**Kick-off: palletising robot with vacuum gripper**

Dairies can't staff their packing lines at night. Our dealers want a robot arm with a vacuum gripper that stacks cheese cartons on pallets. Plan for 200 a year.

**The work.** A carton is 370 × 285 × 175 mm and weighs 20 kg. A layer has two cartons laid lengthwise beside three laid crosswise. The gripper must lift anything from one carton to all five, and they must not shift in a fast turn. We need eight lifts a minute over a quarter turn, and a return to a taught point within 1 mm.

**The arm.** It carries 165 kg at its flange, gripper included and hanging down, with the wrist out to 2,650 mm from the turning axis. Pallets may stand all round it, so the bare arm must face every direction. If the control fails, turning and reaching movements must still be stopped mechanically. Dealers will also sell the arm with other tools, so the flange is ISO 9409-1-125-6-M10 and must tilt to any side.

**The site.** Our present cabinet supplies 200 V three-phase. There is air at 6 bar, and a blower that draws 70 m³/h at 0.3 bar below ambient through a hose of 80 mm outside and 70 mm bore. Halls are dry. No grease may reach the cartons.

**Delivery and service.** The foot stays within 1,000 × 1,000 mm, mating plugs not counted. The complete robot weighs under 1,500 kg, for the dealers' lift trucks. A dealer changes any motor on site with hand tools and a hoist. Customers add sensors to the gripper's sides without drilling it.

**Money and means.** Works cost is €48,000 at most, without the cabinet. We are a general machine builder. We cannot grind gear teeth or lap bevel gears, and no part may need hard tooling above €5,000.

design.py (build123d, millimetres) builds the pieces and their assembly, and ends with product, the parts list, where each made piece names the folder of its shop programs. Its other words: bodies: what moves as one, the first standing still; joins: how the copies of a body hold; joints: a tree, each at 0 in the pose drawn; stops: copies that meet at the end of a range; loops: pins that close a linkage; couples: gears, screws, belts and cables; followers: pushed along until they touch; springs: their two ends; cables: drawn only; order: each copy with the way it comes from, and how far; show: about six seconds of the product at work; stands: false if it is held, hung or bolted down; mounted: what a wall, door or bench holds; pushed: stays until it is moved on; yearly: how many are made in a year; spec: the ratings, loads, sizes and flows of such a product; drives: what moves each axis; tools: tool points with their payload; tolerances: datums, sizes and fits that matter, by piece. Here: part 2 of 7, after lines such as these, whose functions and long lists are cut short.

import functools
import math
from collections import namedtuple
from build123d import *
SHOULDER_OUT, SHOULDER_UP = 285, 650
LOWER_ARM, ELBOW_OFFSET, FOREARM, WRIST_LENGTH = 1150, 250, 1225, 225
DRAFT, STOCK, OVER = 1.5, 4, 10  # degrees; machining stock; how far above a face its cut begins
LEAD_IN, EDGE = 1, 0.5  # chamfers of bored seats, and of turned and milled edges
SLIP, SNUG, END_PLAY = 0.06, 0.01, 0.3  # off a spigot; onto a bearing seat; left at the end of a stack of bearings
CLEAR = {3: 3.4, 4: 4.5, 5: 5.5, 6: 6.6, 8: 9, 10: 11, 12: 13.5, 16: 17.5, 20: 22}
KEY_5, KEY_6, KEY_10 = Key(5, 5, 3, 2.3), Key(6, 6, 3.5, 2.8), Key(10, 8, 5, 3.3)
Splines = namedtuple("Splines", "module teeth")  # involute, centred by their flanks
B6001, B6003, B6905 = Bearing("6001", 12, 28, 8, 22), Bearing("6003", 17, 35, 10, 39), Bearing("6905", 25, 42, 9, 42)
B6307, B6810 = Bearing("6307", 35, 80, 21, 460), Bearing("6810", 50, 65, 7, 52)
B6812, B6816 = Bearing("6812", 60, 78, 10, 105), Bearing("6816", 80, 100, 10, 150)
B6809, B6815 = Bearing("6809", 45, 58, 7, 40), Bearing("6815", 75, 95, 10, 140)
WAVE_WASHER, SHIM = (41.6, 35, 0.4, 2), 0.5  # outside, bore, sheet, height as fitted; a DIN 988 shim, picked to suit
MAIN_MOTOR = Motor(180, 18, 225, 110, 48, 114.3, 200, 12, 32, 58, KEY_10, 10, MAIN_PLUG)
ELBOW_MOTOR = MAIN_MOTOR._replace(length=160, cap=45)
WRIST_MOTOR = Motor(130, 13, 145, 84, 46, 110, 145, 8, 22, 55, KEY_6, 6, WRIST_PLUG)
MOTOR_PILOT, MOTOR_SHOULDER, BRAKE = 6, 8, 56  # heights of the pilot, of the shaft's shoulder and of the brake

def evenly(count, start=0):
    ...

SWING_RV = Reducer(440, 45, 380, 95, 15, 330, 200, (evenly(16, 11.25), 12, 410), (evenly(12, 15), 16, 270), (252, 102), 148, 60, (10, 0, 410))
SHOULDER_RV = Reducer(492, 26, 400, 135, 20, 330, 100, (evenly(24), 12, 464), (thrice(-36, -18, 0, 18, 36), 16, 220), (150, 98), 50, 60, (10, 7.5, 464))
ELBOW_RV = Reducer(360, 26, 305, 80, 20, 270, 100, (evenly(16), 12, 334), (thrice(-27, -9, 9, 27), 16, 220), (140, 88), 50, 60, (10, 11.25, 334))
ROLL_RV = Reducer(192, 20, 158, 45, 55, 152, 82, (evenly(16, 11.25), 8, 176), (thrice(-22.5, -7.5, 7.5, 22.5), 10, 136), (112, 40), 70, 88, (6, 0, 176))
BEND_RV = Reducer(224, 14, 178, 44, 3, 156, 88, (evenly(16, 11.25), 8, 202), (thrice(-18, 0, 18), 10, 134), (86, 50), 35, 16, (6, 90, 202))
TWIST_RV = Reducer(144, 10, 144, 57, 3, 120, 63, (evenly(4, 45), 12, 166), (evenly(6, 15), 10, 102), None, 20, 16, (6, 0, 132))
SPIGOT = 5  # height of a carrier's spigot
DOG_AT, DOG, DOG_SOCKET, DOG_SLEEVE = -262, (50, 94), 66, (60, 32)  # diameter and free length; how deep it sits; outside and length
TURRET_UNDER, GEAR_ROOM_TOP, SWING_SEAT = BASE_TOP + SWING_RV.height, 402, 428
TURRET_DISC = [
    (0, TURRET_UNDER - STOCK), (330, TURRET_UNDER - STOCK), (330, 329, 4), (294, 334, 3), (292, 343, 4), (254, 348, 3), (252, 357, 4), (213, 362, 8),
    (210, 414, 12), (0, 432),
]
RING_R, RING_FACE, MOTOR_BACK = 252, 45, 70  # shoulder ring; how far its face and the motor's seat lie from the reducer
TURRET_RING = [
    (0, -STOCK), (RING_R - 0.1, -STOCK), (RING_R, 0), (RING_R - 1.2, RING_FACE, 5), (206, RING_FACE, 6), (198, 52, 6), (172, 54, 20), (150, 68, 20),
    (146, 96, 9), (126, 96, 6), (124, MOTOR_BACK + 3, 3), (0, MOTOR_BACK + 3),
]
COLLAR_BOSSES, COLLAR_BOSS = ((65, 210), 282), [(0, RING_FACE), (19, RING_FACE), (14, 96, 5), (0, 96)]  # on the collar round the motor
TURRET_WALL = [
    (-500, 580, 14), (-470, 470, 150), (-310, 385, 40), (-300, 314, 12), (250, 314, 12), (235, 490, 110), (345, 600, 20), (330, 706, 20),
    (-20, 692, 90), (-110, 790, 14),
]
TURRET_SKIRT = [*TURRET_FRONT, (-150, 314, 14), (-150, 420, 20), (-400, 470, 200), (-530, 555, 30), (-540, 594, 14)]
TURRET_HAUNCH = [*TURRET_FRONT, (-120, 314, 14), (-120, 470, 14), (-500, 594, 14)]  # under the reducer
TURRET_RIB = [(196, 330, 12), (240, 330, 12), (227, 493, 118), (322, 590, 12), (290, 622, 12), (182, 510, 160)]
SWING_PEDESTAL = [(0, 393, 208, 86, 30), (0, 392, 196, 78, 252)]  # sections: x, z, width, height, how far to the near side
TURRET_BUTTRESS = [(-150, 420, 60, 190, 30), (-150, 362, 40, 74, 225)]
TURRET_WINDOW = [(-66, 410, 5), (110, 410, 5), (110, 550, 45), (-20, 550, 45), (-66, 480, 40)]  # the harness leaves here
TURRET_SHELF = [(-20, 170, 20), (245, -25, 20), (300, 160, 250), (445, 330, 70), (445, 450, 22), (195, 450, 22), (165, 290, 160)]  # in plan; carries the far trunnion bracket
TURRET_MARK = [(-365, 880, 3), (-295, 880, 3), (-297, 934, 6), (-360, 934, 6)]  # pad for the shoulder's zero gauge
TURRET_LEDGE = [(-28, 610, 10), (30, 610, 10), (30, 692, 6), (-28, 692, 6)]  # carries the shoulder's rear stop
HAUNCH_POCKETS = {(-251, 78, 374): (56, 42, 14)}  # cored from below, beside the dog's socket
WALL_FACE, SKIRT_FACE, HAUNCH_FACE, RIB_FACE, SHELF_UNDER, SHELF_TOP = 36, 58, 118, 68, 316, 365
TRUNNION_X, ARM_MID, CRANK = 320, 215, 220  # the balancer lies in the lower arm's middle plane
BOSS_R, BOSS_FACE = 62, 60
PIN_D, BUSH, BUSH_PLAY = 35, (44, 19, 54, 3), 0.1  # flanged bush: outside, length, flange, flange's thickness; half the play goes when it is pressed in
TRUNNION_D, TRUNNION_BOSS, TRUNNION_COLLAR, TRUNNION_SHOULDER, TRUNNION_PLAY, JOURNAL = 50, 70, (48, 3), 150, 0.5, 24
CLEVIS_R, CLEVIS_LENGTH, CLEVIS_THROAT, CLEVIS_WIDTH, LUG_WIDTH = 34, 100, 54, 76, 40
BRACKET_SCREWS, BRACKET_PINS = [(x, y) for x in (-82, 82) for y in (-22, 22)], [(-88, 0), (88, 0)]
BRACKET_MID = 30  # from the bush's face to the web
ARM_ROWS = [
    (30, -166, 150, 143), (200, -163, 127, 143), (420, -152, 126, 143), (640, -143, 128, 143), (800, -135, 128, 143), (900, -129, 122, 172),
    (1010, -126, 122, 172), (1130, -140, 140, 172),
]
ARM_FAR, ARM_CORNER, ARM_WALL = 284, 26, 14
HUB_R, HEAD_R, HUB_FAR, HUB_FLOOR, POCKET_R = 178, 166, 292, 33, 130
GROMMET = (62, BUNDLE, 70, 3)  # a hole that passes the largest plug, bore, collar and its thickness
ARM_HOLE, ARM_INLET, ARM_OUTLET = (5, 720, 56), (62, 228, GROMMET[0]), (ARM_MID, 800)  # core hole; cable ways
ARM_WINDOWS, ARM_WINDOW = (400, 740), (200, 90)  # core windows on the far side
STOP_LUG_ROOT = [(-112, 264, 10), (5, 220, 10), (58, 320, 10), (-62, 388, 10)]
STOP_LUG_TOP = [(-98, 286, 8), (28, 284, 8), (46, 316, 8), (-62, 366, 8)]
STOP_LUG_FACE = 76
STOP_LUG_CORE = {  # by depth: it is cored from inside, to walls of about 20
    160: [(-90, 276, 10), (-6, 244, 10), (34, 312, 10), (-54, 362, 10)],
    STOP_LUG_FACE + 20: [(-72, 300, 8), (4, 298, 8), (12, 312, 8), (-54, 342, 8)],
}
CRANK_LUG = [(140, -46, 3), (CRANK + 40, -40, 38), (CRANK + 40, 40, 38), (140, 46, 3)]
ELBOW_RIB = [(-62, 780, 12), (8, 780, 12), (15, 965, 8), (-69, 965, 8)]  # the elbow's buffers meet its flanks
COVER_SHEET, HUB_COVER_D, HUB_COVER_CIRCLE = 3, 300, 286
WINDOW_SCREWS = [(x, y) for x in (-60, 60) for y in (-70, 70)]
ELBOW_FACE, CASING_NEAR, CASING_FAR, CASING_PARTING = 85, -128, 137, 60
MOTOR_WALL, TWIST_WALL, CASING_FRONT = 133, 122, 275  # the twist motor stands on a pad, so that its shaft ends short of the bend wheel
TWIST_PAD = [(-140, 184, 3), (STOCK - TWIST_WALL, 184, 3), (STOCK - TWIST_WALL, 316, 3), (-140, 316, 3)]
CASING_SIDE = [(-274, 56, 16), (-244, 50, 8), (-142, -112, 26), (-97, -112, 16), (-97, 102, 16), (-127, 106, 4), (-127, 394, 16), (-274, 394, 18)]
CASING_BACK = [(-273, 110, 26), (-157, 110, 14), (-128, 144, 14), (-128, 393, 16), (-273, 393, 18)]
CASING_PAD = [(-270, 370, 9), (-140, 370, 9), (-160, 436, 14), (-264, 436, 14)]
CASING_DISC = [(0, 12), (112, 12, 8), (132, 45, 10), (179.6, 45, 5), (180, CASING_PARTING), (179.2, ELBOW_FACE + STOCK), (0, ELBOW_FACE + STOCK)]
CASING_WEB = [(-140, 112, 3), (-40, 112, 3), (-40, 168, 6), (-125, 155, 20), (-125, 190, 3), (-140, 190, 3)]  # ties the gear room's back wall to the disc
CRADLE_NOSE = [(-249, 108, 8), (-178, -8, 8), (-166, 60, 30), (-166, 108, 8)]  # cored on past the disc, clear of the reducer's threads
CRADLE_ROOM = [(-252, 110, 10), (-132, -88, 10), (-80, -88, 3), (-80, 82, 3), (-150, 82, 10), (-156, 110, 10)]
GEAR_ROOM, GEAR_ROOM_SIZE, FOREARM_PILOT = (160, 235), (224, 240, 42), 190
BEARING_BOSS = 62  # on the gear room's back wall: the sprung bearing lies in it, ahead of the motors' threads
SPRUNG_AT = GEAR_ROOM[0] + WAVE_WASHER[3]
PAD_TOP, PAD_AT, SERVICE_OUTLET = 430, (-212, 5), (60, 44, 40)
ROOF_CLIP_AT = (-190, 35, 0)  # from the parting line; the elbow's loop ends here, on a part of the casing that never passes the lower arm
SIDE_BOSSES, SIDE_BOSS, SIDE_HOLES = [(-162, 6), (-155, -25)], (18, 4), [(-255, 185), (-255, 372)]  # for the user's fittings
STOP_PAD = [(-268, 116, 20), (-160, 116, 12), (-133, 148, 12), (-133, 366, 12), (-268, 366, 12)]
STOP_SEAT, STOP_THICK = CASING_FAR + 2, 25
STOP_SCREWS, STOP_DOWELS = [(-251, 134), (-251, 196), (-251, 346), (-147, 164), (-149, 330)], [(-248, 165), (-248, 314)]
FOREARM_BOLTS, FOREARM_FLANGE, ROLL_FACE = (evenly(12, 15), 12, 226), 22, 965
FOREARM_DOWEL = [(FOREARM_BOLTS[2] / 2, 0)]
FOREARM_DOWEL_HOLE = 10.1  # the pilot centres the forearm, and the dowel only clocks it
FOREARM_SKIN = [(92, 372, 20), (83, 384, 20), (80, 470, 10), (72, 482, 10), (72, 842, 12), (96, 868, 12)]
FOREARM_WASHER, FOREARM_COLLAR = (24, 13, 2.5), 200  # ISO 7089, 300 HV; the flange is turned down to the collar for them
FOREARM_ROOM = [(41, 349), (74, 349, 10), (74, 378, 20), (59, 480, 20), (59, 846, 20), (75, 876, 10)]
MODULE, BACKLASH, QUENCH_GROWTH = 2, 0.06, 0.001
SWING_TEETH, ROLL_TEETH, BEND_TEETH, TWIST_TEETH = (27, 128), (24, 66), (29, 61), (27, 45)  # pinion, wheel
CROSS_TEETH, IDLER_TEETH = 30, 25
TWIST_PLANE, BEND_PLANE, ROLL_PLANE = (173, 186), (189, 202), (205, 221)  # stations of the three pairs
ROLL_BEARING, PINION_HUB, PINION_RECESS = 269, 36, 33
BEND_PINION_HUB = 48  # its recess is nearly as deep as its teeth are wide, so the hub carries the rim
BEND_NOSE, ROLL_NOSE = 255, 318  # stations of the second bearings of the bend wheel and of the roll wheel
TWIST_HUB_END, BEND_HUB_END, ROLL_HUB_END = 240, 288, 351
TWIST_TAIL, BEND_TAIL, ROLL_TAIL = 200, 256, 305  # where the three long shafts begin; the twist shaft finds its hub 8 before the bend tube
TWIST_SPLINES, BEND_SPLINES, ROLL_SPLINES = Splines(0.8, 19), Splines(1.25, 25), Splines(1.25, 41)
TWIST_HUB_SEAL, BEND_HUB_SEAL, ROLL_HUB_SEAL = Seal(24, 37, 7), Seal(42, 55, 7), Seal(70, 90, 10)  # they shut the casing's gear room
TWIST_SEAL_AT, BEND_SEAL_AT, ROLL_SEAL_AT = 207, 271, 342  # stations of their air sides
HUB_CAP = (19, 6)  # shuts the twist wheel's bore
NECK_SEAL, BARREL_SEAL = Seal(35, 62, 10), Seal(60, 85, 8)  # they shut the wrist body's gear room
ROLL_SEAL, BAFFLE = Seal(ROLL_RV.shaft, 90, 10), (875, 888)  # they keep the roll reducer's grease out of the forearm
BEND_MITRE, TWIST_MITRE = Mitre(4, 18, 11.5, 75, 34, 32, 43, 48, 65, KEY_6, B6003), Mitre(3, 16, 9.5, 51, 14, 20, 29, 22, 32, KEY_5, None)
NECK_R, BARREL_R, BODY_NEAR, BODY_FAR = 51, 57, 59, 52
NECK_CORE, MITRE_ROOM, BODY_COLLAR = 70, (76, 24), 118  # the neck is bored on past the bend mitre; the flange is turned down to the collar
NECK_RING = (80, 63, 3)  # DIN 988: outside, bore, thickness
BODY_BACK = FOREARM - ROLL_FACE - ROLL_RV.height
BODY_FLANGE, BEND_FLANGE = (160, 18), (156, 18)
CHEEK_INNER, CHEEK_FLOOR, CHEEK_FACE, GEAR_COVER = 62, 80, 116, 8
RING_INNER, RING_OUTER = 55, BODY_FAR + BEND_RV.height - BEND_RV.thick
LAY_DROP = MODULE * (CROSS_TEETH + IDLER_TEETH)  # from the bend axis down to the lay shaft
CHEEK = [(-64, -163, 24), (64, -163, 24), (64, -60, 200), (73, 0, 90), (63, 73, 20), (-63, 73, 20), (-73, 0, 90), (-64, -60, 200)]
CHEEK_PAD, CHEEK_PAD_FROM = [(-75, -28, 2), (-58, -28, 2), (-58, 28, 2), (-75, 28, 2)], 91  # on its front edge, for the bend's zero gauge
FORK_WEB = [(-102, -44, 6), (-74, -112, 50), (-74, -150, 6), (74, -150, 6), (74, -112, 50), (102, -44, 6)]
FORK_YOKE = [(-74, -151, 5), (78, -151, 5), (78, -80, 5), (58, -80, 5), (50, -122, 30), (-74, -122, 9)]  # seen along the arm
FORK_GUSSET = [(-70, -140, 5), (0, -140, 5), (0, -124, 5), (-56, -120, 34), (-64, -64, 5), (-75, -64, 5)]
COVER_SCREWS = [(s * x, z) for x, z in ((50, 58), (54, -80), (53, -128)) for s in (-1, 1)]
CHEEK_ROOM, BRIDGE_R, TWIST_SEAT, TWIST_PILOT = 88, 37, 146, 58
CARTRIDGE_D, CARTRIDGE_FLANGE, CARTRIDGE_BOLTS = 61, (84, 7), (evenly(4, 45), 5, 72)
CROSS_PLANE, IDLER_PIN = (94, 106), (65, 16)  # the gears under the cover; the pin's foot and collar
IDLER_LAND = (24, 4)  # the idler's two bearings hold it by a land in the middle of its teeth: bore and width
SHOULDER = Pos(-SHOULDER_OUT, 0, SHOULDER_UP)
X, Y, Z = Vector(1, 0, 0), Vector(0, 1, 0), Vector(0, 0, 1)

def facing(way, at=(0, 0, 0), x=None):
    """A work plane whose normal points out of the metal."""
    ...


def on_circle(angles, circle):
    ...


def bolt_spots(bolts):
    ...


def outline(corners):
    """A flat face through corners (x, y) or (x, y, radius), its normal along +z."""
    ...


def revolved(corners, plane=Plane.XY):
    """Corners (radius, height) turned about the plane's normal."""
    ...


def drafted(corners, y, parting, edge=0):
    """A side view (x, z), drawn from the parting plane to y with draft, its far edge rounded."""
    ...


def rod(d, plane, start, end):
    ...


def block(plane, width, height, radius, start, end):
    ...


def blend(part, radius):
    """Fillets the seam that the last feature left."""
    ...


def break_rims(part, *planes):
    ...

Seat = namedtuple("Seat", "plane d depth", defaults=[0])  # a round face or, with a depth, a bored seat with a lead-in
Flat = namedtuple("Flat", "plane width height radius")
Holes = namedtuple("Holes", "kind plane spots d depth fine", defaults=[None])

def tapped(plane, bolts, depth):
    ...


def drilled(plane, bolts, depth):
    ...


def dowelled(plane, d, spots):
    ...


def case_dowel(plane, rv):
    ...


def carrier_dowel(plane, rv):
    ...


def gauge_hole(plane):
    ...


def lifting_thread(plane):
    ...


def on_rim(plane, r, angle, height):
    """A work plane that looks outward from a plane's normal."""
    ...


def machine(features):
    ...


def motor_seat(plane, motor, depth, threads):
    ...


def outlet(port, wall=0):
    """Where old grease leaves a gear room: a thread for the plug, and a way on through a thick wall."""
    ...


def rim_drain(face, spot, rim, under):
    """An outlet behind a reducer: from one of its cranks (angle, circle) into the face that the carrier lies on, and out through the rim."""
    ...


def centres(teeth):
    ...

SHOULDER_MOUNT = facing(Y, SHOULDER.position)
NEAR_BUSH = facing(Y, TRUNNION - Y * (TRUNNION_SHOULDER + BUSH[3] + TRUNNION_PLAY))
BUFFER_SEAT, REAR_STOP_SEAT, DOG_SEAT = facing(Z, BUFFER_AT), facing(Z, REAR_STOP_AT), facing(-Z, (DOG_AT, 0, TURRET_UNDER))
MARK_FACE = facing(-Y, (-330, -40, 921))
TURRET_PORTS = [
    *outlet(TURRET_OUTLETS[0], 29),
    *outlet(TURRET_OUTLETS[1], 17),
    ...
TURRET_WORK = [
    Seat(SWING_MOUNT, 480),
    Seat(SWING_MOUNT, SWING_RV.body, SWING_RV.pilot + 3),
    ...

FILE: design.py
@functools.cache
def turret_skin():
    boss_far, ring_plane = NEAR_BUSH.origin.Y + STOCK, facing(-Y, SHOULDER.position)
    with BuildPart() as skin:
        add(revolved(TURRET_DISC, facing(Z, x=Y)))
        for sections in (SWING_PEDESTAL, TURRET_BUTTRESS):
            for x, z, width, height, y in sections:
                with BuildSketch(facing(-Y, (x, -y, z))):
                    RectangleRounded(width, height, 12)
            loft()
        with BuildPart() as shelf:
            extrude(Plane.XY.offset(SHELF_UNDER) * outline(TURRET_SHELF), SHELF_TOP + STOCK - SHELF_UNDER)
            fillet(shelf.edges().filter_by(Axis.Z, reverse=True), 9)
        blend(skin, 3)
        with BuildPart() as wall:
            add([drafted(TURRET_WALL, -WALL_FACE, 0, 9), drafted(TURRET_WALL, 3, 0)])
            add(turret_window(), mode=Mode.SUBTRACT)
            blend(wall, 9)
            add(drafted(TURRET_RIB, RIB_FACE, 0, 7))
            add(
                revolved(
                    [(0, -boss_far), (BOSS_R - 8, -boss_far), (BOSS_R, 0), (BOSS_R - 3, BOSS_FACE + STOCK, 8), (0, BOSS_FACE + STOCK)],
                    facing(-Y, (TRUNNION_X, 0, SHOULDER_UP)),
                )
            )
            add(drafted(TURRET_SKIRT, -SKIRT_FACE, 0, 9))
            add(drafted(TURRET_HAUNCH, HAUNCH_FACE, 0, 6) - Solid.make_cone(RING_R + 3, RING_R + 6, HAUNCH_FACE, SHOULDER_MOUNT.offset(2)))
            add(drafted(TURRET_MARK, MARK_FACE.origin.Y, 0, 1.5))
            add(drafted(TURRET_LEDGE, HAUNCH_FACE, 0, 3))
            add(revolved(TURRET_RING, ring_plane))
            add([ring_plane.location * Pos(spot) * revolved(COLLAR_BOSS) for spot in on_circle(*COLLAR_BOSSES)])
    return skin.part


def turret_window():
    return Solid.extrude(facing(-Y, (0, 20, 0)) * outline(TURRET_WINDOW), -Y * (WALL_FACE + 24))


def turret_room():
    """The cored rooms: of the swing gears, of the shoulder reducer, the trunnion's bore, the dog's socket, and under the haunch."""
    swing, shoulder = SWING_RV.body / 2 - STOCK, SHOULDER_RV.body / 2 - STOCK
    return [
        revolved([(0, 280), (swing, 280), (swing, GEAR_ROOM_TOP, 6), (53, GEAR_ROOM_TOP), (53, 450), (0, 450)]),
        revolved([(0, 20), (shoulder, 20), (shoulder, -18), (134, -18), (131, -41, 5), (53, -41), (53, -90), (0, -90)], SHOULDER_MOUNT),
        rod(BUSH[0] - 2 * STOCK, NEAR_BUSH, -160, 20),
        rod(DOG[0] - 2 * STOCK, DOG_SEAT, STOCK - DOG_SOCKET, 26),
        *[block(facing(-Z, at), *size, 0, 90) for at, size in HAUNCH_POCKETS.items()],
    ]


def make_turret():
    with BuildPart() as turret:
        add(turret_skin())
        add(turret_room(), mode=Mode.SUBTRACT)
        machine(TURRET_WORK + TURRET_PORTS)
    return turret.part


# ---------------------------------------------------------------- far trunnion bracket, about the middle of its foot
BRACKET_RISE, BRACKET_FOOT = SHOULDER_UP - SHELF_TOP, 24
BRACKET_HOLD = [(-30, 80), (30, 80), (0, 200)]  # hold it for machining
BRACKET_BUSH = facing(-Y, (0, -BRACKET_MID, BRACKET_RISE))
BRACKET_WORK = [
    Flat(facing(-Z), 240, 120, 25),
    Holes("drill", facing(-Z), BRACKET_SCREWS, CLEAR[16], BRACKET_FOOT + 4),
    Holes("ream", facing(-Z), BRACKET_PINS, 10, BRACKET_FOOT + 4),
    Holes("spot", facing(Z, (0, 0, BRACKET_FOOT)), BRACKET_SCREWS, 28, 0),
    Seat(BRACKET_BUSH, 110),
    Seat(BRACKET_BUSH, BUSH[0], JOURNAL),
    Holes("drill", facing(-Y, (0, -17, 0)), BRACKET_HOLD, 8, 36),
]


def bracket_skin():
    foot = [(-104, -STOCK, 3), (104, -STOCK, 3), (104, BRACKET_FOOT + 3, 6), (-104, BRACKET_FOOT + 3, 6)]
    web = [(-66, 10, 5), (66, 10, 5), (40, BRACKET_RISE, 5), (-40, BRACKET_RISE, 5)]
    with BuildPart() as skin:
        add([drafted(web, y, 0, 4) for y in (-17, 17)])
        add([drafted(foot, y, 0) for y in (-44, 44)])
        add(revolved([(0, -44), (46.5, -44, 5), (48, 0), (47, BRACKET_MID + 3), (0, BRACKET_MID + 3)], facing(-Y, (0, 0, BRACKET_RISE))))
    return skin.part


def bracket_room():
    return rod(BUSH[0] - 2 * STOCK, BRACKET_BUSH, -90, 15)


def make_trunnion_bracket():
    with BuildPart() as bracket:
        add(bracket_skin())
        add(bracket_room(), mode=Mode.SUBTRACT)
        machine(BRACKET_WORK)
    return bracket.part


# ---------------------------------------------------------------- lower arm, about the shoulder axis
HUBS = [(0, HUB_R, SHOULDER_RV.height, SHOULDER_RV), (LOWER_ARM, HEAD_R, ELBOW_FACE + ELBOW_RV.height, ELBOW_RV)]  # height, radius, face, reducer
HUB_FLOORS = [facing(Y, (0, face + HUB_FLOOR, z)) for z, _, face, _ in HUBS]
HUB_RIMS = [facing(Y, (0, HUB_FAR, z)) for z, *_ in HUBS]
WINDOW_RIMS = [facing(Y, (-8, ARM_FAR, z)) for z in ARM_WINDOWS]
LUG_FACES = [facing(way * Y, (CRANK, ARM_MID + way * LUG_WIDTH / 2, 0)) for way in (-1, 1)]
HUB_COVER_BOLTS = (evenly(6), 6, HUB_COVER_CIRCLE)
HUB_FACES = [facing(-Y, (0, face, z)) for z, _, face, _ in HUBS]
ARM_HOLD, ARM_DIMPLE = on_circle((60, 180, 300), 224), (26, 8)  # the screws that hold it for machining lie sunk under both hubs' faces
ARM_TOOLING = [Holes("drill", floor.offset(3), ARM_HOLD, 8, HUB_FLOOR) for floor in HUB_FLOORS]
LUG_FLANK = Vector(7, -1, -3.75)
ARM_DRAINS = [Plane(floor.location * Pos(*on_circle([60], rv.cranks[0])[0], 3)) for floor, (*_, rv) in zip(HUB_FLOORS, HUBS)]  # behind a crank
ARM_PORTS = [
    gauge_hole(facing(LUG_FLANK, (38.5, 107, 294), Y.cross(LUG_FLANK))),
    gauge_hole(on_rim(HUB_FLOORS[1], HEAD_R, -33.75, 17)),
    lifting_thread(on_rim(HUB_FLOORS[1], HEAD_R, -90, 30)),
    *[hole for port in ARM_DRAINS for hole in outlet(port, HUB_FLOOR + 3)],
]
ARM_WORK = [
    *[
        f
        for face, (_, radius, _, reducer) in zip(HUB_FACES, HUBS)
        for f in (Seat(face, 2 * radius + 4), Seat(face, reducer.spigot, SPIGOT + 2), carrier_dowel(face, reducer))
    ],
    *[
        f
        for floor, (*_, reducer) in zip(HUB_FLOORS, HUBS)
        for f in (Holes("spot", floor, bolt_spots(reducer.carrier_bolts), 26, 0), drilled(floor, reducer.carrier_bolts, HUB_FLOOR + 2))
    ],
    *[Seat(face, 76) for face in LUG_FACES],
    Seat(LUG_FACES[0], BUSH[0], LUG_WIDTH + STOCK),
    *[f for rim in HUB_RIMS for f in (Seat(rim, 2 * HUB_R), tapped(rim, HUB_COVER_BOLTS, 14))],
    *[Holes("tap", rim, WINDOW_SCREWS, 6, ARM_WALL + 3) for rim in WINDOW_RIMS],
]


def arm_loft(low, high, wall):
    """The beam between the hubs, or with a wall the room in it: drafted, rounded sections at even steps."""
    sections = []
    for z in (low + (high - low) * k / 24 for k in range(25)):
        rows = []
        for near_z in (z - 20, z, z + 20):  # averaging rounds the knees between the rows
            a, b = next(pair for pair in zip(ARM_ROWS, ARM_ROWS[1:]) if near_z <= pair[1][0] or pair[1] == ARM_ROWS[-1])
            rows.append([u + (v - u) * (near_z - a[0]) / (b[0] - a[0]) for u, v in zip(a[1:], b[1:])])
        front, back, near = (sum(column) / 3 + inward * wall for column, inward in zip(zip(*rows), (1, -1, 1)))
        far, r, lean = ARM_FAR - wall, ARM_CORNER - wall, 2.2
        corners = [(front, ARM_MID), (front + lean, near, r), (back - lean, near, r), (back, ARM_MID), (back - lean, far, r), (front + lean, far, r)]
        sections.append((Pos(0, 0, z) * outline(corners)).outer_wire())
    return Solid.make_loft(sections)


@functools.cache
def arm_skin():
    with BuildPart() as skin:
        add(arm_loft(ARM_ROWS[0][0], ARM_ROWS[-1][0], 0))
        for z, radius, face, _ in HUBS:
            add(
                revolved(
                    [(0, face - STOCK), (radius - 2, face - STOCK, 5), (radius, ARM_MID), (radius - 2, HUB_FAR + 3, 12), (0, HUB_FAR + 3)],
                    facing(Y, (0, 0, z), Z if z else -Z),
                )
            )
            if radius == HUB_R:
                blend(skin, 7)
            floor = face + HUB_FLOOR + 3
            add(revolved([(0, floor), (POCKET_R, floor, 5), (POCKET_R + 4, HUB_FAR + 4), (0, HUB_FAR + 4)], facing(Y, (0, 0, z))), mode=Mode.SUBTRACT)
        with BuildSketch(*[face.offset(STOCK) for face in HUB_FACES]):
            with Locations(ARM_HOLD):
                Circle(ARM_DIMPLE[0] / 2)
        extrude(amount=-STOCK - ARM_DIMPLE[1], taper=8, mode=Mode.SUBTRACT)
        with BuildPart() as lug:
            loft([facing(-Y, (0, y, 0)) * outline(corners) for y, corners in ((150, STOP_LUG_ROOT), (STOP_LUG_FACE, STOP_LUG_TOP))])
            fillet(lug.edges().group_by(Axis.Y)[0], 6)
        blend(skin, 8)
        add(drafted(ELBOW_RIB, 141, 180, 5))
        blend(skin, 5)
        add([drafted(CRANK_LUG, ARM_MID + way * (LUG_WIDTH / 2 - 2), ARM_MID, 2) for way in (-1, 1)])
        add(
            revolved(
                [(0, -LUG_WIDTH / 2 - 3), (31, -LUG_WIDTH / 2 - 3), (34, 0), (31, LUG_WIDTH / 2 + 3), (0, LUG_WIDTH / 2 + 3)], facing(Y, (CRANK, ARM_MID, 0))
            )
        )
    return skin.part


@functools.cache
def arm_room():
    with BuildPart() as room:
        add(arm_loft(POCKET_R + 30, LOWER_ARM - POCKET_R - 26, ARM_WALL))
        with BuildPart() as lug:
            loft([facing(-Y, (0, y, 0)) * outline(corners) for y, corners in STOP_LUG_CORE.items()])
            fillet(lug.edges().group_by(Axis.Y)[0], 5)
        for x, z, d in (ARM_HOLE, ARM_INLET):
            add(Solid.make_cone(d / 2 + 1, d / 2 - 2, 110, facing(-Y, (x, 180, z))))
        add(rod(GROMMET[0], facing(X, (0, *ARM_OUTLET)), 60, 150))
        for rim in WINDOW_RIMS:
            with BuildSketch(rim.offset(-30)):
                SlotOverall(*ARM_WINDOW, rotation=90)
            extrude(amount=40)
    return room.part


def make_lower_arm():
    with BuildPart() as arm:
        add(arm_skin())
        add(arm_room(), mode=Mode.SUBTRACT)
        machine(ARM_TOOLING + ARM_WORK + ARM_PORTS)
    return arm.part


# ---------------------------------------------------------------- elbow casing, about the elbow axis
ELBOW_MOUNT = facing(Y, (0, ELBOW_FACE, 0))
ELBOW_MOTOR_SEAT = facing(-Y, (0, ELBOW_FACE - MOTOR_BACK, 0), -Z)
FOREARM_SEAT = facing(-X, (-CASING_FRONT, 0, ELBOW_OFFSET))
SPRUNG_SEAT = FOREARM_SEAT.offset(SPRUNG_AT + B6905.width - CASING_FRONT)
WRIST_DRIVES = {"roll": (ROLL_TEETH, 228), "bend": (BEND_TEETH, 132), "twist": (TWIST_TEETH, 0)}  # teeth; where the motor lies round the forearm's axis
WRIST_MOTOR_SEATS = {
    axis: facing(X, (-TWIST_WALL, y, ELBOW_OFFSET - z), Z) if axis == "twist" else facing(X, (-MOTOR_WALL, y, ELBOW_OFFSET - z), -Y)
    for axis, (teeth, angle) in WRIST_DRIVES.items()
    for y, z in on_circle([angle], 2 * centres(teeth))
}
POST_SEAT, POST_SCREWS = facing(Z, (*PAD_AT, PAD_TOP)), [(18, -15), (18, 15)]
STAY_SEAT, STAY_SCREWS = facing(-Y, (0, CASING_DISC[2][1], 0)), on_circle((33.75, 56.25), 316)
SERVICE_SEAT, SERVICE_SCREWS = facing(-Y, (-190, CASING_NEAR, 108)), [(-37, 0), (37, 0)]
ELBOW_STOP_FACE = facing(-Y, (0, STOP_SEAT + STOP_THICK, 0))  # the stop's outer face
ELBOW_STOP_SEAT = facing(Y, (0, STOP_SEAT, 0))
CASING_NIPPLES = [facing(-Y, (-213, CASING_NEAR, 352)), facing(-Y, (104, ELBOW_FACE - MOTOR_BACK, 0))]
CASING_OUTLETS = [facing(-Y, (-183, CASING_NEAR, 203)), facing(-Y, (0, ELBOW_FACE - MOTOR_BACK, -102))]
CASING_DRAINS = [facing(X, (CASING_BACK[2][0], 30, ELBOW_OFFSET + side * 78)) for side in (-1, 1)]  # the gear room's drain and vent
CASING_CLIP = Plane(Rot(0, -11.25, 0) * facing(X, (CASING_DISC[4][0], CASING_PARTING, 0), Y - Z).location)  # between two of the reducer's screws
CASING_ROOF = Pos(0, CASING_PARTING, CASING_BACK[-1][1]) * Rot(-DRAFT, 0, 0)
ROOF_CLIP = Plane(CASING_ROOF * facing(Z, ROOF_CLIP_AT, -X - Y).location)
LEAD_CLIP_SEAT = facing(-Y, (-248, CASING_NEAR, 328), -X)
CASING_PORTS = [
    *outlet(CASING_OUTLETS[0], 21),
    *[hole for port in (CASING_OUTLETS[1], *CASING_DRAINS) for hole in outlet(port, 35)],
    *[Holes("tap", seat, [(0, 0)], 6, 13) for seat in (CASING_CLIP, ROOF_CLIP, LEAD_CLIP_SEAT)],
    Holes("tap", facing(-Y, (0, CASING_NEAR, 0)), SIDE_HOLES, 8, 12),
    Holes("tap", facing(-Y, (0, CASING_NEAR - SIDE_BOSS[1], 0)), SIDE_BOSSES, 6, 10),
    gauge_hole(on_rim(facing(Y), CASING_DISC[4][0], -33.75, 72)),
]
STOP_SEAT_WORK = [
    Flat(ELBOW_STOP_SEAT.shift_origin((-200, STOP_SEAT, 241)), 156, 270, 25),
    Holes("tap", ELBOW_STOP_SEAT, [(x, -z) for x, z in STOP_SCREWS], 12, 29),
    dowelled(ELBOW_STOP_SEAT, 16, [(x, -z) for x, z in STOP_DOWELS]),
]
CASING_WORK = [
    Seat(ELBOW_MOUNT, ELBOW_RV.flange + 6),
    Seat(ELBOW_MOUNT, ELBOW_RV.body, ELBOW_RV.pilot + 2),
    tapped(ELBOW_MOUNT, (ELBOW_RV.case_bolts[0][:6] + ELBOW_RV.case_bolts[0][11:], *ELBOW_RV.case_bolts[1:]), 45),
    tapped(ELBOW_MOUNT, (ELBOW_RV.case_bolts[0][6:11], *ELBOW_RV.case_bolts[1:]), 28),
    case_dowel(ELBOW_MOUNT, ELBOW_RV),
    Flat(ELBOW_MOTOR_SEAT.shift_origin((16, ELBOW_FACE - MOTOR_BACK, 0)), 240, 226, 25),
    *motor_seat(ELBOW_MOTOR_SEAT, ELBOW_MOTOR, 10, 25),
    Seat(FOREARM_SEAT, 264),
    Seat(FOREARM_SEAT, FOREARM_PILOT, 9),
    Seat(SPRUNG_SEAT, BEARING_BOSS + 4),
    Seat(SPRUNG_SEAT, B6905.d + SNUG, B6905.width + WAVE_WASHER[3]),
    tapped(FOREARM_SEAT, FOREARM_BOLTS, 29),
    dowelled(FOREARM_SEAT, 10, FOREARM_DOWEL),
    *[Flat(seat, 136, 136, 25) for seat in WRIST_MOTOR_SEATS.values()],
    *[
        f
        for axis, seat in WRIST_MOTOR_SEATS.items()
        for f in (
            *motor_seat(seat, WRIST_MOTOR, MOTOR_PILOT + 1, 19),
            Seat(seat.offset(-MOTOR_PILOT - 1), MODULE * WRIST_DRIVES[axis][0][0] + 8, GEAR_ROOM[0] + seat.origin.X - MOTOR_PILOT),
        )
    ],
    Flat(POST_SEAT, 150, 150, 25),
    Holes("tap", POST_SEAT, POST_SCREWS, 8, 18),
    Holes("tap", STAY_SEAT, STAY_SCREWS, 8, 14),
    Holes("tap", SERVICE_SEAT, SERVICE_SCREWS, 5, 11),
    *[Holes("tap", port, [(0, 0)], 6, 34) for port in CASING_NIPPLES],
]


@functools.cache
def casing_skin():
    with BuildPart() as skin:
        add(drafted(CASING_SIDE, CASING_NEAR, CASING_PARTING, 9))
        add(drafted(CASING_SIDE, ELBOW_FACE - 3, CASING_PARTING, 9))
        add(drafted(CASING_BACK, CASING_FAR, CASING_PARTING, 10))
        add(drafted(CASING_PAD, -45, CASING_PARTING, 5))
        add([drafted(TWIST_PAD, y, CASING_PARTING, 2) for y in (9, CASING_FAR - 2)])
        add(drafted(STOP_PAD, STOP_SEAT + 3, CASING_FAR - 15, 2))
        add(revolved([(0, -20), (124, -20), (124, STOCK, 3), (0, STOCK)], FOREARM_SEAT))
        add(revolved(CASING_DISC, facing(Y)))
        add([drafted(CASING_WEB, y, CASING_PARTING, 2) for y in (CASING_DISC[2][1], ELBOW_FACE - 3)])
        with BuildSketch(facing(-Y, (0, CASING_NEAR, 0))):
            with Locations(SIDE_BOSSES):
                Circle(SIDE_BOSS[0] / 2)
        extrude(amount=SIDE_BOSS[1], taper=15)
    return skin.part


def casing_room():
    """The cored rooms: of the wrist gears, of the elbow reducer, and behind the cradle's front wall."""
    axis, pilot = facing(-X, (0, 4, ELBOW_OFFSET)), ELBOW_RV.body / 2 - STOCK
    gears = block(axis, *GEAR_ROOM_SIZE, *GEAR_ROOM)
    cradle = Solid.extrude(facing(-Y, (0, 8, 0)) * outline(CRADLE_ROOM), Y * (CASING_NEAR + 8))
    nose = Solid.extrude(facing(-Y, (0, 64, 0)) * outline(CRADLE_NOSE), -Y * 70)
    r, foot = BEARING_BOSS / 2, -B6905.width - WAVE_WASHER[3]
    boss = revolved([(0, foot - 2), (r + 8, foot - 2), (r + 8, foot), (r + 1, foot, 4), (r, 3, 2), (0, 3)], SPRUNG_SEAT)
    return [
        gears.fillet(5, gears.edges().filter_by(Axis.X, reverse=True)) - boss + rod(FOREARM_PILOT - 2 * STOCK, FOREARM_SEAT, -40, 30),
        revolved([(0, 20), (pilot, 20), (pilot, -18), (120, -18), (118, -35, 3), (91, -35, 3), (87, -41, 3), (53, -41), (53, -90), (0, -90)], ELBOW_MOUNT),
        cradle + nose,
    ]


def make_elbow_casing():
    with BuildPart() as casing:
        add(casing_skin())
        add(casing_room(), mode=Mode.SUBTRACT)
        machine(CASING_WORK + STOP_SEAT_WORK + CASING_PORTS)
    return casing.part


# ---------------------------------------------------------------- forearm, along z by its stations
ROLL_MOUNT, FOREARM_ROOT = facing(Z, (0, 0, ROLL_FACE)), facing(Z, (0, 0, CASING_FRONT + FOREARM_FLANGE))
FOREARM_NIPPLE, FOREARM_OUTLET = facing(-X, (-94, 0, 892)), on_rim(Plane.XY, FOREARM_SKIN[-1][0], 204, 895)
FOREARM_BORES = [  # diameter, up to the station
    (B6816.d + SNUG, ROLL_BEARING + B6816.width), (96, ROLL_NOSE - 2), (96, ROLL_NOSE, B6815.d + SNUG), (B6815.d + SNUG, ROLL_NOSE + B6815.width + END_PLAY),
    (ROLL_HUB_SEAL.d, ROLL_SEAL_AT),
]
FOREARM_WORK = [
    drilled(facing(-Z, (0, 0, CASING_FRONT)), FOREARM_BOLTS, FOREARM_FLANGE + 2),
    Holes("ream", facing(-Z, (0, 0, CASING_FRONT)), FOREARM_DOWEL, FOREARM_DOWEL_HOLE, 12),
    Seat(ROLL_MOUNT, ROLL_RV.body, ROLL_FACE - BAFFLE[0]),
    tapped(ROLL_MOUNT, ROLL_RV.case_bolts, 23),
    case_dowel(ROLL_MOUNT, ROLL_RV),
    gauge_hole(on_rim(ROLL_MOUNT, FOREARM_SKIN[-1][0], -60, -40)),
    Holes("spot", FOREARM_NIPPLE, [(0, 0)], 16, 0),
    Holes("tap", FOREARM_NIPPLE, [(0, 0)], 6, 18),
]


def forearm_skin(stock=0):
    spigot, back, flange = (FOREARM_PILOT - SLIP) / 2 + stock, ROLL_BEARING - stock, CASING_FRONT + FOREARM_FLANGE + 3
    root = [
        (0, back), (spigot - LEAD_IN, back), (spigot, back + LEAD_IN), (spigot, CASING_FRONT - stock), (130, CASING_FRONT - stock), (130, flange, 6),
        (92, flange, 7),
    ]
    return revolved([*root, *FOREARM_SKIN, (FOREARM_SKIN[-1][0], ROLL_FACE + stock), (0, ROLL_FACE + stock)])


def forearm_room():
    return revolved([(0, 240), (FOREARM_ROOM[0][0], 240), *FOREARM_ROOM, (FOREARM_ROOM[-1][0], ROLL_FACE + 30), (0, ROLL_FACE + 30)])


def forearm_bores():
    """The wall of the root's bores, from the mouth inward."""
    wall = stepped(ROLL_BEARING, [(FOREARM_PILOT, FOREARM_ROOM[0][1])], [*FOREARM_BORES, (70, FOREARM_ROOM[0][1])])
    return [(r, z) for r, z in wall[::-1] if FOREARM_ROOM[0][0] < r < B6816.d / 2 + 1]


def make_forearm():
    with BuildPart() as forearm:
        add(forearm_skin())
        add(forearm_room(), mode=Mode.SUBTRACT)
        add(revolved([(0, ROLL_BEARING), *forearm_bores(), (0, ROLL_SEAL_AT)]), mode=Mode.SUBTRACT)
        add(FOREARM_ROOT * ring(270, FOREARM_COLLAR, 0, OVER), mode=Mode.SUBTRACT)
        machine(FOREARM_WORK + outlet(FOREARM_OUTLET, 17))
    return forearm.part


# ---------------------------------------------------------------- wrist body, about the wrist centre; its neck runs back along x
BODY_ROOT, BODY_FLANGE_FACE = facing(X, (BODY_BACK, 0, 0)), facing(-X, (BODY_BACK - BODY_FLANGE[1], 0, 0))
BODY_BEND_FACE, BODY_NEAR_FACE = facing(Y, (0, BODY_FAR, 0), -X), facing(-Y, (0, -BODY_NEAR, 0))
BODY_NIPPLE, BODY_OUTLET = facing(Z, (0, -12, BARREL_R - 1.5)), facing(-Z, (0, -12, -BARREL_R))
BARREL_BEARING = BODY_NEAR - BARREL_SEAL.width - 1 - B6812.width
ROLL_DRAIN = rim_drain(BODY_ROOT, (300, ROLL_RV.cranks[0]), BODY_FLANGE[0] / 2, 8)
BEND_DRAIN = rim_drain(BODY_BEND_FACE, (60, BEND_RV.cranks[0] + 13), BEND_FLANGE[0] / 2, 9)

BODY_PORTS = [
    drilled(BODY_ROOT, ROLL_RV.carrier_bolts, BODY_FLANGE[1] + 2),
    carrier_dowel(BODY_ROOT, ROLL_RV),
    gauge_hole(on_rim(BODY_ROOT, BODY_FLANGE[0] / 2, 60, -8)),
    gauge_hole(facing(Z, (0, -32, BARREL_R))),
    *outlet(BODY_OUTLET, 16),
    *ROLL_DRAIN,
    *BEND_DRAIN,
]
NECK_SHOULDER, NECK_SEAT_END = BEND_MITRE.end - NECK_RING[2], BEND_MITRE.end + B6307.width
NECK_BORE = [  # radius and x, from the mouth: the spigot's bore, which the bearing passes freely, a cone, the bearing's seat, the mitre's room
    (ROLL_RV.spigot / 2 + LEAD_IN, BODY_BACK), (ROLL_RV.spigot / 2, BODY_BACK - LEAD_IN), (ROLL_RV.spigot / 2, NECK_SEAT_END + 5),
    ((B6307.d - SNUG) / 2, NECK_SEAT_END + 1), ((B6307.d - SNUG) / 2, NECK_SHOULDER), (MITRE_ROOM[0] / 2, NECK_SHOULDER), (MITRE_ROOM[0] / 2, MITRE_ROOM[1]),
]
BODY_WORK = [
    Seat(BODY_ROOT, 170),
    Seat(BODY_BEND_FACE, 166),
    Seat(BODY_BEND_FACE, BEND_RV.spigot, SPIGOT + 2),
    tapped(BODY_BEND_FACE, BEND_RV.carrier_bolts, BEND_FLANGE[1] + 4),
    carrier_dowel(BODY_BEND_FACE, BEND_RV),
    Seat(BODY_NEAR_FACE, 120),
    Seat(BODY_NEAR_FACE, BARREL_SEAL.d, BARREL_SEAL.width + END_PLAY),
    Seat(BODY_NEAR_FACE.offset(-BARREL_SEAL.width - END_PLAY), B6812.d - SNUG, B6812.width + 1 - END_PLAY),
    Holes("spot", BODY_NIPPLE, [(0, 0)], 14, 0),
    Holes("tap", BODY_NIPPLE, [(0, 0)], 6, 20),
]


def body_skin():
    (root, thick), (side, side_thick) = BODY_FLANGE, BEND_FLANGE
    back, far = BODY_BACK + 3, BODY_FAR + 3
    with BuildPart() as skin:
        add(
            revolved(
                [
                    (0, -BODY_NEAR - 3), (BARREL_R, -BODY_NEAR - 3, 5), (BARREL_R, BODY_FAR - side_thick, 3), (side / 2, BODY_FAR - side_thick, 3),
                    (side / 2, far), (0, far),
                ],
                facing(Y, x=-X),
            )
        )
        add(
            revolved(
                [
                    (0, 0), (NECK_R, 0), (NECK_R, BODY_BACK - 75, 200), (NECK_R + 4, BODY_BACK - thick - 3, 3.5), (root / 2, BODY_BACK - thick - 3, 5),
                    (root / 2, back), (0, back),
                ],
                facing(X),
            )
        )
    return skin.part


def body_room():
    barrel = revolved([(0, -80), (35.5, -80), (35.5, -34), (41, -29), (41, 80), (0, 80)], facing(Y, x=-X))
    return barrel + rod(NECK_CORE, facing(X), 0, BODY_BACK + 25)


def make_wrist_body():
    with BuildPart() as body:
        add(body_skin())
        add(body_room(), mode=Mode.SUBTRACT)
        add(revolved([(0, BODY_BACK), *NECK_BORE, (0, MITRE_ROOM[1])], facing(X)), mode=Mode.SUBTRACT)
        add(BODY_FLANGE_FACE * ring(170, BODY_COLLAR, 0, OVER), mode=Mode.SUBTRACT)
        machine(BODY_WORK + BODY_PORTS)
    return body.part


# ---------------------------------------------------------------- wrist fork, about the wrist centre; the twist axis runs down
TWIST_MOUNT, FORK_RING = facing(-Z, (0, 0, -TWIST_SEAT)), facing(Y, (0, RING_OUTER, 0))
COVER_SEAT = facing(-Y, (0, -CHEEK_FACE, 0))
CROSS_AXES = [facing(-Y, (0, 0, z)) for z in (0, -LAY_DROP)]
IDLER_AXIS = facing(-Y, (0, 0, -LAY_DROP / 2))
FORK_OUTLET = facing(X, (BRIDGE_R, -13, -LAY_DROP))
FORK_PORTS = [
    *outlet(FORK_OUTLET), gauge_hole(facing(-X, (CHEEK_PAD[0][0], -103, 0))), gauge_hole(facing(-X, (-TWIST_RV.flange / 2 - 0.5, 0, 11 - TWIST_SEAT)))
]
FORK_WORK = [
    Flat(COVER_SEAT.shift_origin((0, -CHEEK_FACE, -45)), 180, 270, 25),
    Flat(IDLER_AXIS.offset(CHEEK_FLOOR), CHEEK_ROOM - 2, CHEEK_ROOM - 2 + LAY_DROP, CHEEK_ROOM / 2 - 2),
    *[
        f
        for axis, depth in zip(CROSS_AXES, (21, 45))
        for f in (Seat(axis.offset(CHEEK_FLOOR), CARTRIDGE_D, depth), tapped(axis.offset(CHEEK_FLOOR), CARTRIDGE_BOLTS, 11))
    ],
    Holes("ream", IDLER_AXIS.offset(CHEEK_FLOOR), [(0, 0)], B6001.bore, CHEEK_FLOOR - CHEEK_INNER + 2),
    Holes("tap", COVER_SEAT, COVER_SCREWS, 6, 14),
    Seat(FORK_RING, BEND_RV.flange + 6),
    Seat(FORK_RING, BEND_RV.body, RING_OUTER - RING_INNER + 1),
    tapped(FORK_RING, BEND_RV.case_bolts, RING_OUTER - RING_INNER + 3),
    case_dowel(FORK_RING, BEND_RV),
    Flat(TWIST_MOUNT.shift_origin((0, 8.5, -TWIST_SEAT)), 200, 165, 20),
    Seat(TWIST_MOUNT, TWIST_PILOT, 5),
    tapped(TWIST_MOUNT, TWIST_RV.case_bolts, 29),
    case_dowel(TWIST_MOUNT, TWIST_RV),
]


@functools.cache
def fork_skin():
    ring_r, plate, back = BEND_RV.flange / 2, TWIST_RV.flange / 2, RING_OUTER + 3
    with BuildPart() as skin:
        add(drafted(CHEEK, -CHEEK_FACE - 3, -CHEEK_INNER))
        fillet(skin.edges().group_by(Axis.Y)[-1], 8)
        add(drafted(CHEEK_PAD, -CHEEK_FACE - 3, -CHEEK_PAD_FROM))
        add(block(TWIST_MOUNT, 200, 2 * plate + 4, 3, 0, 30), mode=Mode.SUBTRACT)
        add(revolved([(0, RING_INNER), (ring_r - 0.4, RING_INNER, 4), (ring_r + 0.4, back), (0, back)], facing(Y, x=-Z)))
        add(drafted(FORK_WEB, RING_INNER, back, 4))
        for corners, half in ((FORK_YOKE, plate + 0.5), (FORK_GUSSET, 54)):
            with BuildPart() as yoke:
                extrude(Plane.YZ * outline(corners), half, both=True)
                fillet(yoke.edges().filter_by(Axis.X, reverse=True), 4)
        add(revolved([(0, -32), (BRIDGE_R, -32, 20), (BRIDGE_R, CHEEK_INNER + 8), (0, CHEEK_INNER + 8)], facing(-Y, (0, 0, -LAY_DROP), -Z)))
        blend(skin, 3)
    return skin.part


def fork_room():
    """The cored rooms: of the spur gears and the lay shaft's mitres, and the ring's bore."""
    gears = block(IDLER_AXIS, CHEEK_ROOM, CHEEK_ROOM + LAY_DROP, CHEEK_ROOM / 2 - 1, CHEEK_FLOOR + 3, CHEEK_FACE + 20)
    mitres = rod(B6812.bore - 5, CROSS_AXES[1], 5, CHEEK_FLOOR + 10) + revolved([(0, -23), (21, -23), (27, -17), (27, 25), (0, 25)], TWIST_MOUNT)
    return [gears + mitres + rod(B6812.bore - 5, CROSS_AXES[0], 40, CHEEK_FLOOR + 10), rod(BEND_RV.body - 6, FORK_RING, -RING_OUTER + RING_INNER - 1, 25)]


def make_wrist_fork():
    with BuildPart() as fork:
        add(fork_skin())
        add(fork_room(), mode=Mode.SUBTRACT)
        machine(FORK_WORK + FORK_PORTS)
        break_rims(fork, COVER_SEAT)
    return fork.part


# ================================================================ turned pieces and gears
def stepped(start, outside, inside=()):
    """Half section of a turned piece from steps (diameter, up to z) and cones (diameter, up to z, diameter there); its square corners are chamfered."""

    def side(steps):
        lows = [start, *(step[1] for step in steps)]
        return list(dict.fromkeys(corner for (d, top, *cone), low in zip(steps, lows) for corner in ((d / 2, low), ((cone or [d])[0] / 2, top))))

    corners, out = side(outside) + side(inside or [(0, outside[-1][1])])[::-1], []
    for before, here, after in zip([corners[-1], *corners], corners, [*corners[1:], corners[0]]):
        a, b = Vector(before) - Vector(here), Vector(after) - Vector(here)
        if here[0] and b.cross(a).Z > 0 and a.dot(b) == 0 and min(a.length, b.length) > 2.1 * EDGE:
            out += [(here[0] + EDGE * v.X / v.length, here[1] + EDGE * v.Y / v.length) for v in (a, b)]
        else:
            out.append(here)
    return out


def seal_land(seal, end):
    """The last two steps of a hub: where the lip runs, and a cone of 20 degrees that opens it."""
    cone = round(2.5 + seal.shaft / 20)
    return [(seal.shaft, end - cone), (seal.shaft, end, seal.shaft - 0.7 * cone)]


def tip(teeth, module=MODULE):
    return module * (teeth + 2)


def thinning(teeth):
    """What comes off each tooth of a spur gear that is hardened after hobbing."""
    return round(BACKLASH + QUENCH_GROWTH * MODULE * teeth * math.tan(math.radians(20)), 2)


def half_tooth(radius, teeth, module, pressure, thinned=BACKLASH):
    """Half the angle that an involute tooth covers at this radius, in radians."""
    pitch, angle = module * teeth / 2, math.radians(pressure)
    there = math.acos(min(pitch * math.cos(angle) / radius, 1))
    return (math.pi * module / 2 - thinned) / (2 * pitch) + math.tan(angle) - angle - math.tan(there) + there


def spur_outline(teeth, module, thinned):
    """A 20 degree spur gear with a tooth on +x; its tips stand a little over the blank."""
    root, top = module * (teeth / 2 - 1.25), module * (teeth / 2 + 1.15)
    low = max(root, module * teeth / 2 * math.cos(math.radians(20)))
    flank = [(r, half_tooth(r, teeth, module, 20, thinned)) for r in (low + (top - low) * k / 5 for k in range(6))]
    rising, falling = ([Vector(r * math.cos(a), side * r * math.sin(a)) for r, a in flank] for side in (-1, 1))
    feet = [points[0] * (root / low) for points in (rising, falling)]
    edges = [Edge.make_spline(rising), Edge.make_line(rising[-1], falling[-1]), Edge.make_spline(falling[::-1])]
    if low > root:
        edges = [Edge.make_line(feet[0], rising[0]), *edges, Edge.make_line(falling[0], feet[1])]
    edges.append(Edge.make_line(feet[1], feet[0].rotate(Axis.Z, 360 / teeth)))
    return Face(Wire([edge.rotate(Axis.Z, a) for a in evenly(teeth) for edge in edges]))


def hobbed(teeth, start, end, module, thinned):
    gaps = Face(Wire.make_circle(tip(teeth, module) / 2 + 2), [spur_outline(teeth, module, thinned).outer_wire()])
    extrude(Pos(0, 0, start) * gaps, end - start, dir=Z, mode=Mode.SUBTRACT)


def spline_bore(splines):
    return math.ceil(splines.module * (splines.teeth - 2))


def spline_mouth(splines, end):
    """The last two steps of a splined bore: its teeth begin on a cone."""
    return [(spline_bore(splines), end - 2 * splines.module), (spline_bore(splines), end, tip(splines.teeth, splines.module) + 1)]


def spline_nose(splines):
    """Diameters of a splined shaft: at the point of its teeth and in the relief, and over the teeth."""
    return math.floor(splines.module * (splines.teeth - 2.5)), tip(splines.teeth, splines.module)


def broached(splines, start, end):
    extrude(Pos(0, 0, start) * spur_outline(splines.teeth, splines.module, 0), end - start, dir=Z, mode=Mode.SUBTRACT)


def keyway(bore, key, start, end):
    add(Solid.make_box(bore / 2 + key.in_hub, key.width, end - start, Plane((0, -key.width / 2, start))), mode=Mode.SUBTRACT)


Gear = namedtuple("Gear", "teeth face section bore key keyed")  # face, keyed: from and to along z


def pinion(motor, teeth, face, hub, recess=0):
    """With a recess, the end washer and its screw lie sunk in the teeth."""
    end = motor.reach + 1 if recess else face[1]
    inside = [(motor.shaft, end)] + [(recess, face[1])] * bool(recess)
    return Gear(teeth, face, stepped(MOTOR_SHOULDER, [(hub, face[0]), (tip(teeth), face[1])], inside), motor.shaft, motor.key, (MOTOR_SHOULDER, end))


def wrist_pinion(teeth, plane, wall, recess=0, hub=PINION_HUB):
    return pinion(WRIST_MOTOR, teeth[0], (plane[0] - 1 - wall, plane[1] + 1 - wall), hub, recess)


SLEEVE_HEAD, CENTRE_BOLTS = TURRET_UNDER + SWING_RV.reach, (evenly(6), 6, 130)
SWING_PINION = pinion(MAIN_MOTOR, SWING_TEETH[0], (35, 59), 46)
ROLL_PINION = wrist_pinion(ROLL_TEETH, ROLL_PLANE, MOTOR_WALL)
BEND_PINION = wrist_pinion(BEND_TEETH, BEND_PLANE, MOTOR_WALL, PINION_RECESS, BEND_PINION_HUB)
TWIST_PINION = wrist_pinion(TWIST_TEETH, TWIST_PLANE, TWIST_WALL, PINION_RECESS)
CENTRE_GEAR = Gear(SWING_TEETH[1], (-3, 21), stepped(-3, [(tip(SWING_TEETH[1]), 21)], [(SWING_RV.shaft, 0), (112, 21)]), SWING_RV.shaft, None, None)
# Each wheel runs in two bearings: roll in the forearm, bend in the roll wheel, twist in the bend wheel and the casing. A wave washer loads the row
TWIST_WHEEL = Gear(
    TWIST_TEETH[1],
    TWIST_PLANE,
    stepped(
        SPRUNG_AT,
        [
            (B6905.bore + SNUG, SPRUNG_AT + B6905.width), (29, TWIST_PLANE[0]), (tip(TWIST_TEETH[1]), TWIST_PLANE[1]), (29, BEND_PLANE[0]),
            (B6905.bore + SNUG, BEND_PLANE[0] + B6905.width), *seal_land(TWIST_HUB_SEAL, TWIST_HUB_END),
        ],
        [(HUB_CAP[0], TWIST_TAIL), *spline_mouth(TWIST_SPLINES, TWIST_HUB_END)],
    ),
    spline_bore(TWIST_SPLINES),
    TWIST_SPLINES,
    (TWIST_TAIL, TWIST_HUB_END),
)
BEND_WHEEL = Gear(
    BEND_TEETH[1],
    BEND_PLANE,
    stepped(
        BEND_PLANE[0],
        [
            (tip(BEND_TEETH[1]), BEND_PLANE[1]), (54, ROLL_PLANE[0]), (B6810.bore + SNUG, ROLL_PLANE[0] + B6810.width), (48.5, BEND_NOSE),
            (B6809.bore + SNUG, BEND_NOSE + B6809.width), *seal_land(BEND_HUB_SEAL, BEND_HUB_END),
        ],
        [(B6905.d + SNUG, BEND_PLANE[0] + B6905.width), (TWIST_HUB_SEAL.d, TWIST_SEAL_AT), (34.5, BEND_TAIL), *spline_mouth(BEND_SPLINES, BEND_HUB_END)],
    ),
    spline_bore(BEND_SPLINES),
    BEND_SPLINES,
    (BEND_TAIL, BEND_HUB_END),
)
ROLL_WHEEL = Gear(
    ROLL_TEETH[1],
    ROLL_PLANE,
    stepped(
        ROLL_PLANE[0],
        [
            (tip(ROLL_TEETH[1]), ROLL_PLANE[1]), (85, ROLL_BEARING), (B6816.bore + SNUG, ROLL_BEARING + B6816.width), (79, ROLL_NOSE),
            (B6815.bore + SNUG, ROLL_NOSE + B6815.width), *seal_land(ROLL_HUB_SEAL, ROLL_HUB_END),
        ],
        [
            (B6810.d + SNUG, ROLL_PLANE[0] + B6810.width), (61, BEND_NOSE), (B6809.d + SNUG, BEND_NOSE + B6809.width + END_PLAY),
            (BEND_HUB_SEAL.d, BEND_SEAL_AT), *spline_mouth(ROLL_SPLINES, ROLL_HUB_END),
        ],
    ),
    spline_bore(ROLL_SPLINES),
    ROLL_SPLINES,
    (BEND_SEAL_AT, ROLL_HUB_END),
)
CENTRE_WORK = [drilled(Plane.XY.offset(CENTRE_GEAR.face[1]), CENTRE_BOLTS, 22)]


def spur_gear(gear, work=()):
    with BuildPart() as spur:
        add(revolved(gear.section))
        hobbed(gear.teeth, *gear.face, MODULE, thinning(gear.teeth))
        if isinstance(gear.key, Splines):
            broached(gear.key, *gear.keyed)
        elif gear.key:
            keyway(gear.bore, gear.key, *gear.keyed)
        machine(work)
    return spur.part


def make_centre_gear():
    return spur_gear(CENTRE_GEAR, CENTRE_WORK)


def make_swing_pinion():
    return spur_gear(SWING_PINION)


def make_roll_pinion():
    return spur_gear(ROLL_PINION)


def make_bend_pinion():
    return spur_gear(BEND_PINION)


def make_twist_pinion():
    return spur_gear(TWIST_PINION)


def make_roll_wheel():
    return spur_gear(ROLL_WHEEL)


def make_bend_wheel():
    return spur_gear(BEND_WHEEL)


def make_twist_wheel():
    return spur_gear(TWIST_WHEEL)


CARTRIDGE_END = CHEEK_FLOOR + CARTRIDGE_FLANGE[1]
IDLER_BEARINGS = (sum(CROSS_PLANE) - IDLER_LAND[1]) / 2 - B6001.width, (sum(CROSS_PLANE) + IDLER_LAND[1]) / 2
IDLER_END = IDLER_BEARINGS[1] + B6001.width
CROSS_GEAR = Gear(
    CROSS_TEETH, CROSS_PLANE,
    stepped(CARTRIDGE_END, [(22.5, CROSS_PLANE[0]), (tip(CROSS_TEETH), CROSS_PLANE[1])], [(14, CROSS_PLANE[1])]), 14, KEY_5,
    (CARTRIDGE_END, CROSS_PLANE[1]),
)
IDLER_GEAR = Gear(
    IDLER_TEETH, (IDLER_BEARINGS[0], IDLER_END),
    stepped(
        IDLER_BEARINGS[0], [(tip(IDLER_TEETH), IDLER_END)],
        [(B6001.d - SNUG, IDLER_BEARINGS[0] + B6001.width), (IDLER_LAND[0], IDLER_BEARINGS[1]), (B6001.d - SNUG, IDLER_END)],
    ),
    B6001.d - SNUG, None, None,
)


def make_cross_gear():
    return spur_gear(CROSS_GEAR)


def make_idler_gear():
    return spur_gear(IDLER_GEAR)


# ---------------------------------------------------------------- straight mitre gears: the apex at the origin, a gap on +x
# A shim behind each hub sets its pair's backlash
def mitre_section(mitre):
    heel = mitre.module * mitre.teeth  # radius + height on the back cone
    toe = heel - mitre.face * math.sqrt(2)
    slope = (heel - mitre.module * math.sqrt(2)) / (heel + mitre.module * math.sqrt(2))  # height over radius on the tip cone
    r, bore, hub = mitre.tip / 2, mitre.bore / 2, mitre.hub / 2
    teeth = [(toe - mitre.front, mitre.front), (toe / (1 + slope), toe * slope / (1 + slope)), (r, r * slope), (r, heel - r), (heel - mitre.back, mitre.back)]
    mouth = (mitre.bearing.d - SNUG) / 2 if mitre.bearing else bore
    seat = [(radius, mitre.front + mitre.bearing.width) for radius in (bore, mouth)] if mitre.bearing else []
    end = mitre.end - SHIM
    inside = [(bore + EDGE, end), (bore, end - EDGE), *seat, (mouth, mitre.front + EDGE)]
    return [(mouth + EDGE, mitre.front), *teeth, (hub, mitre.back), (hub, end), *inside]
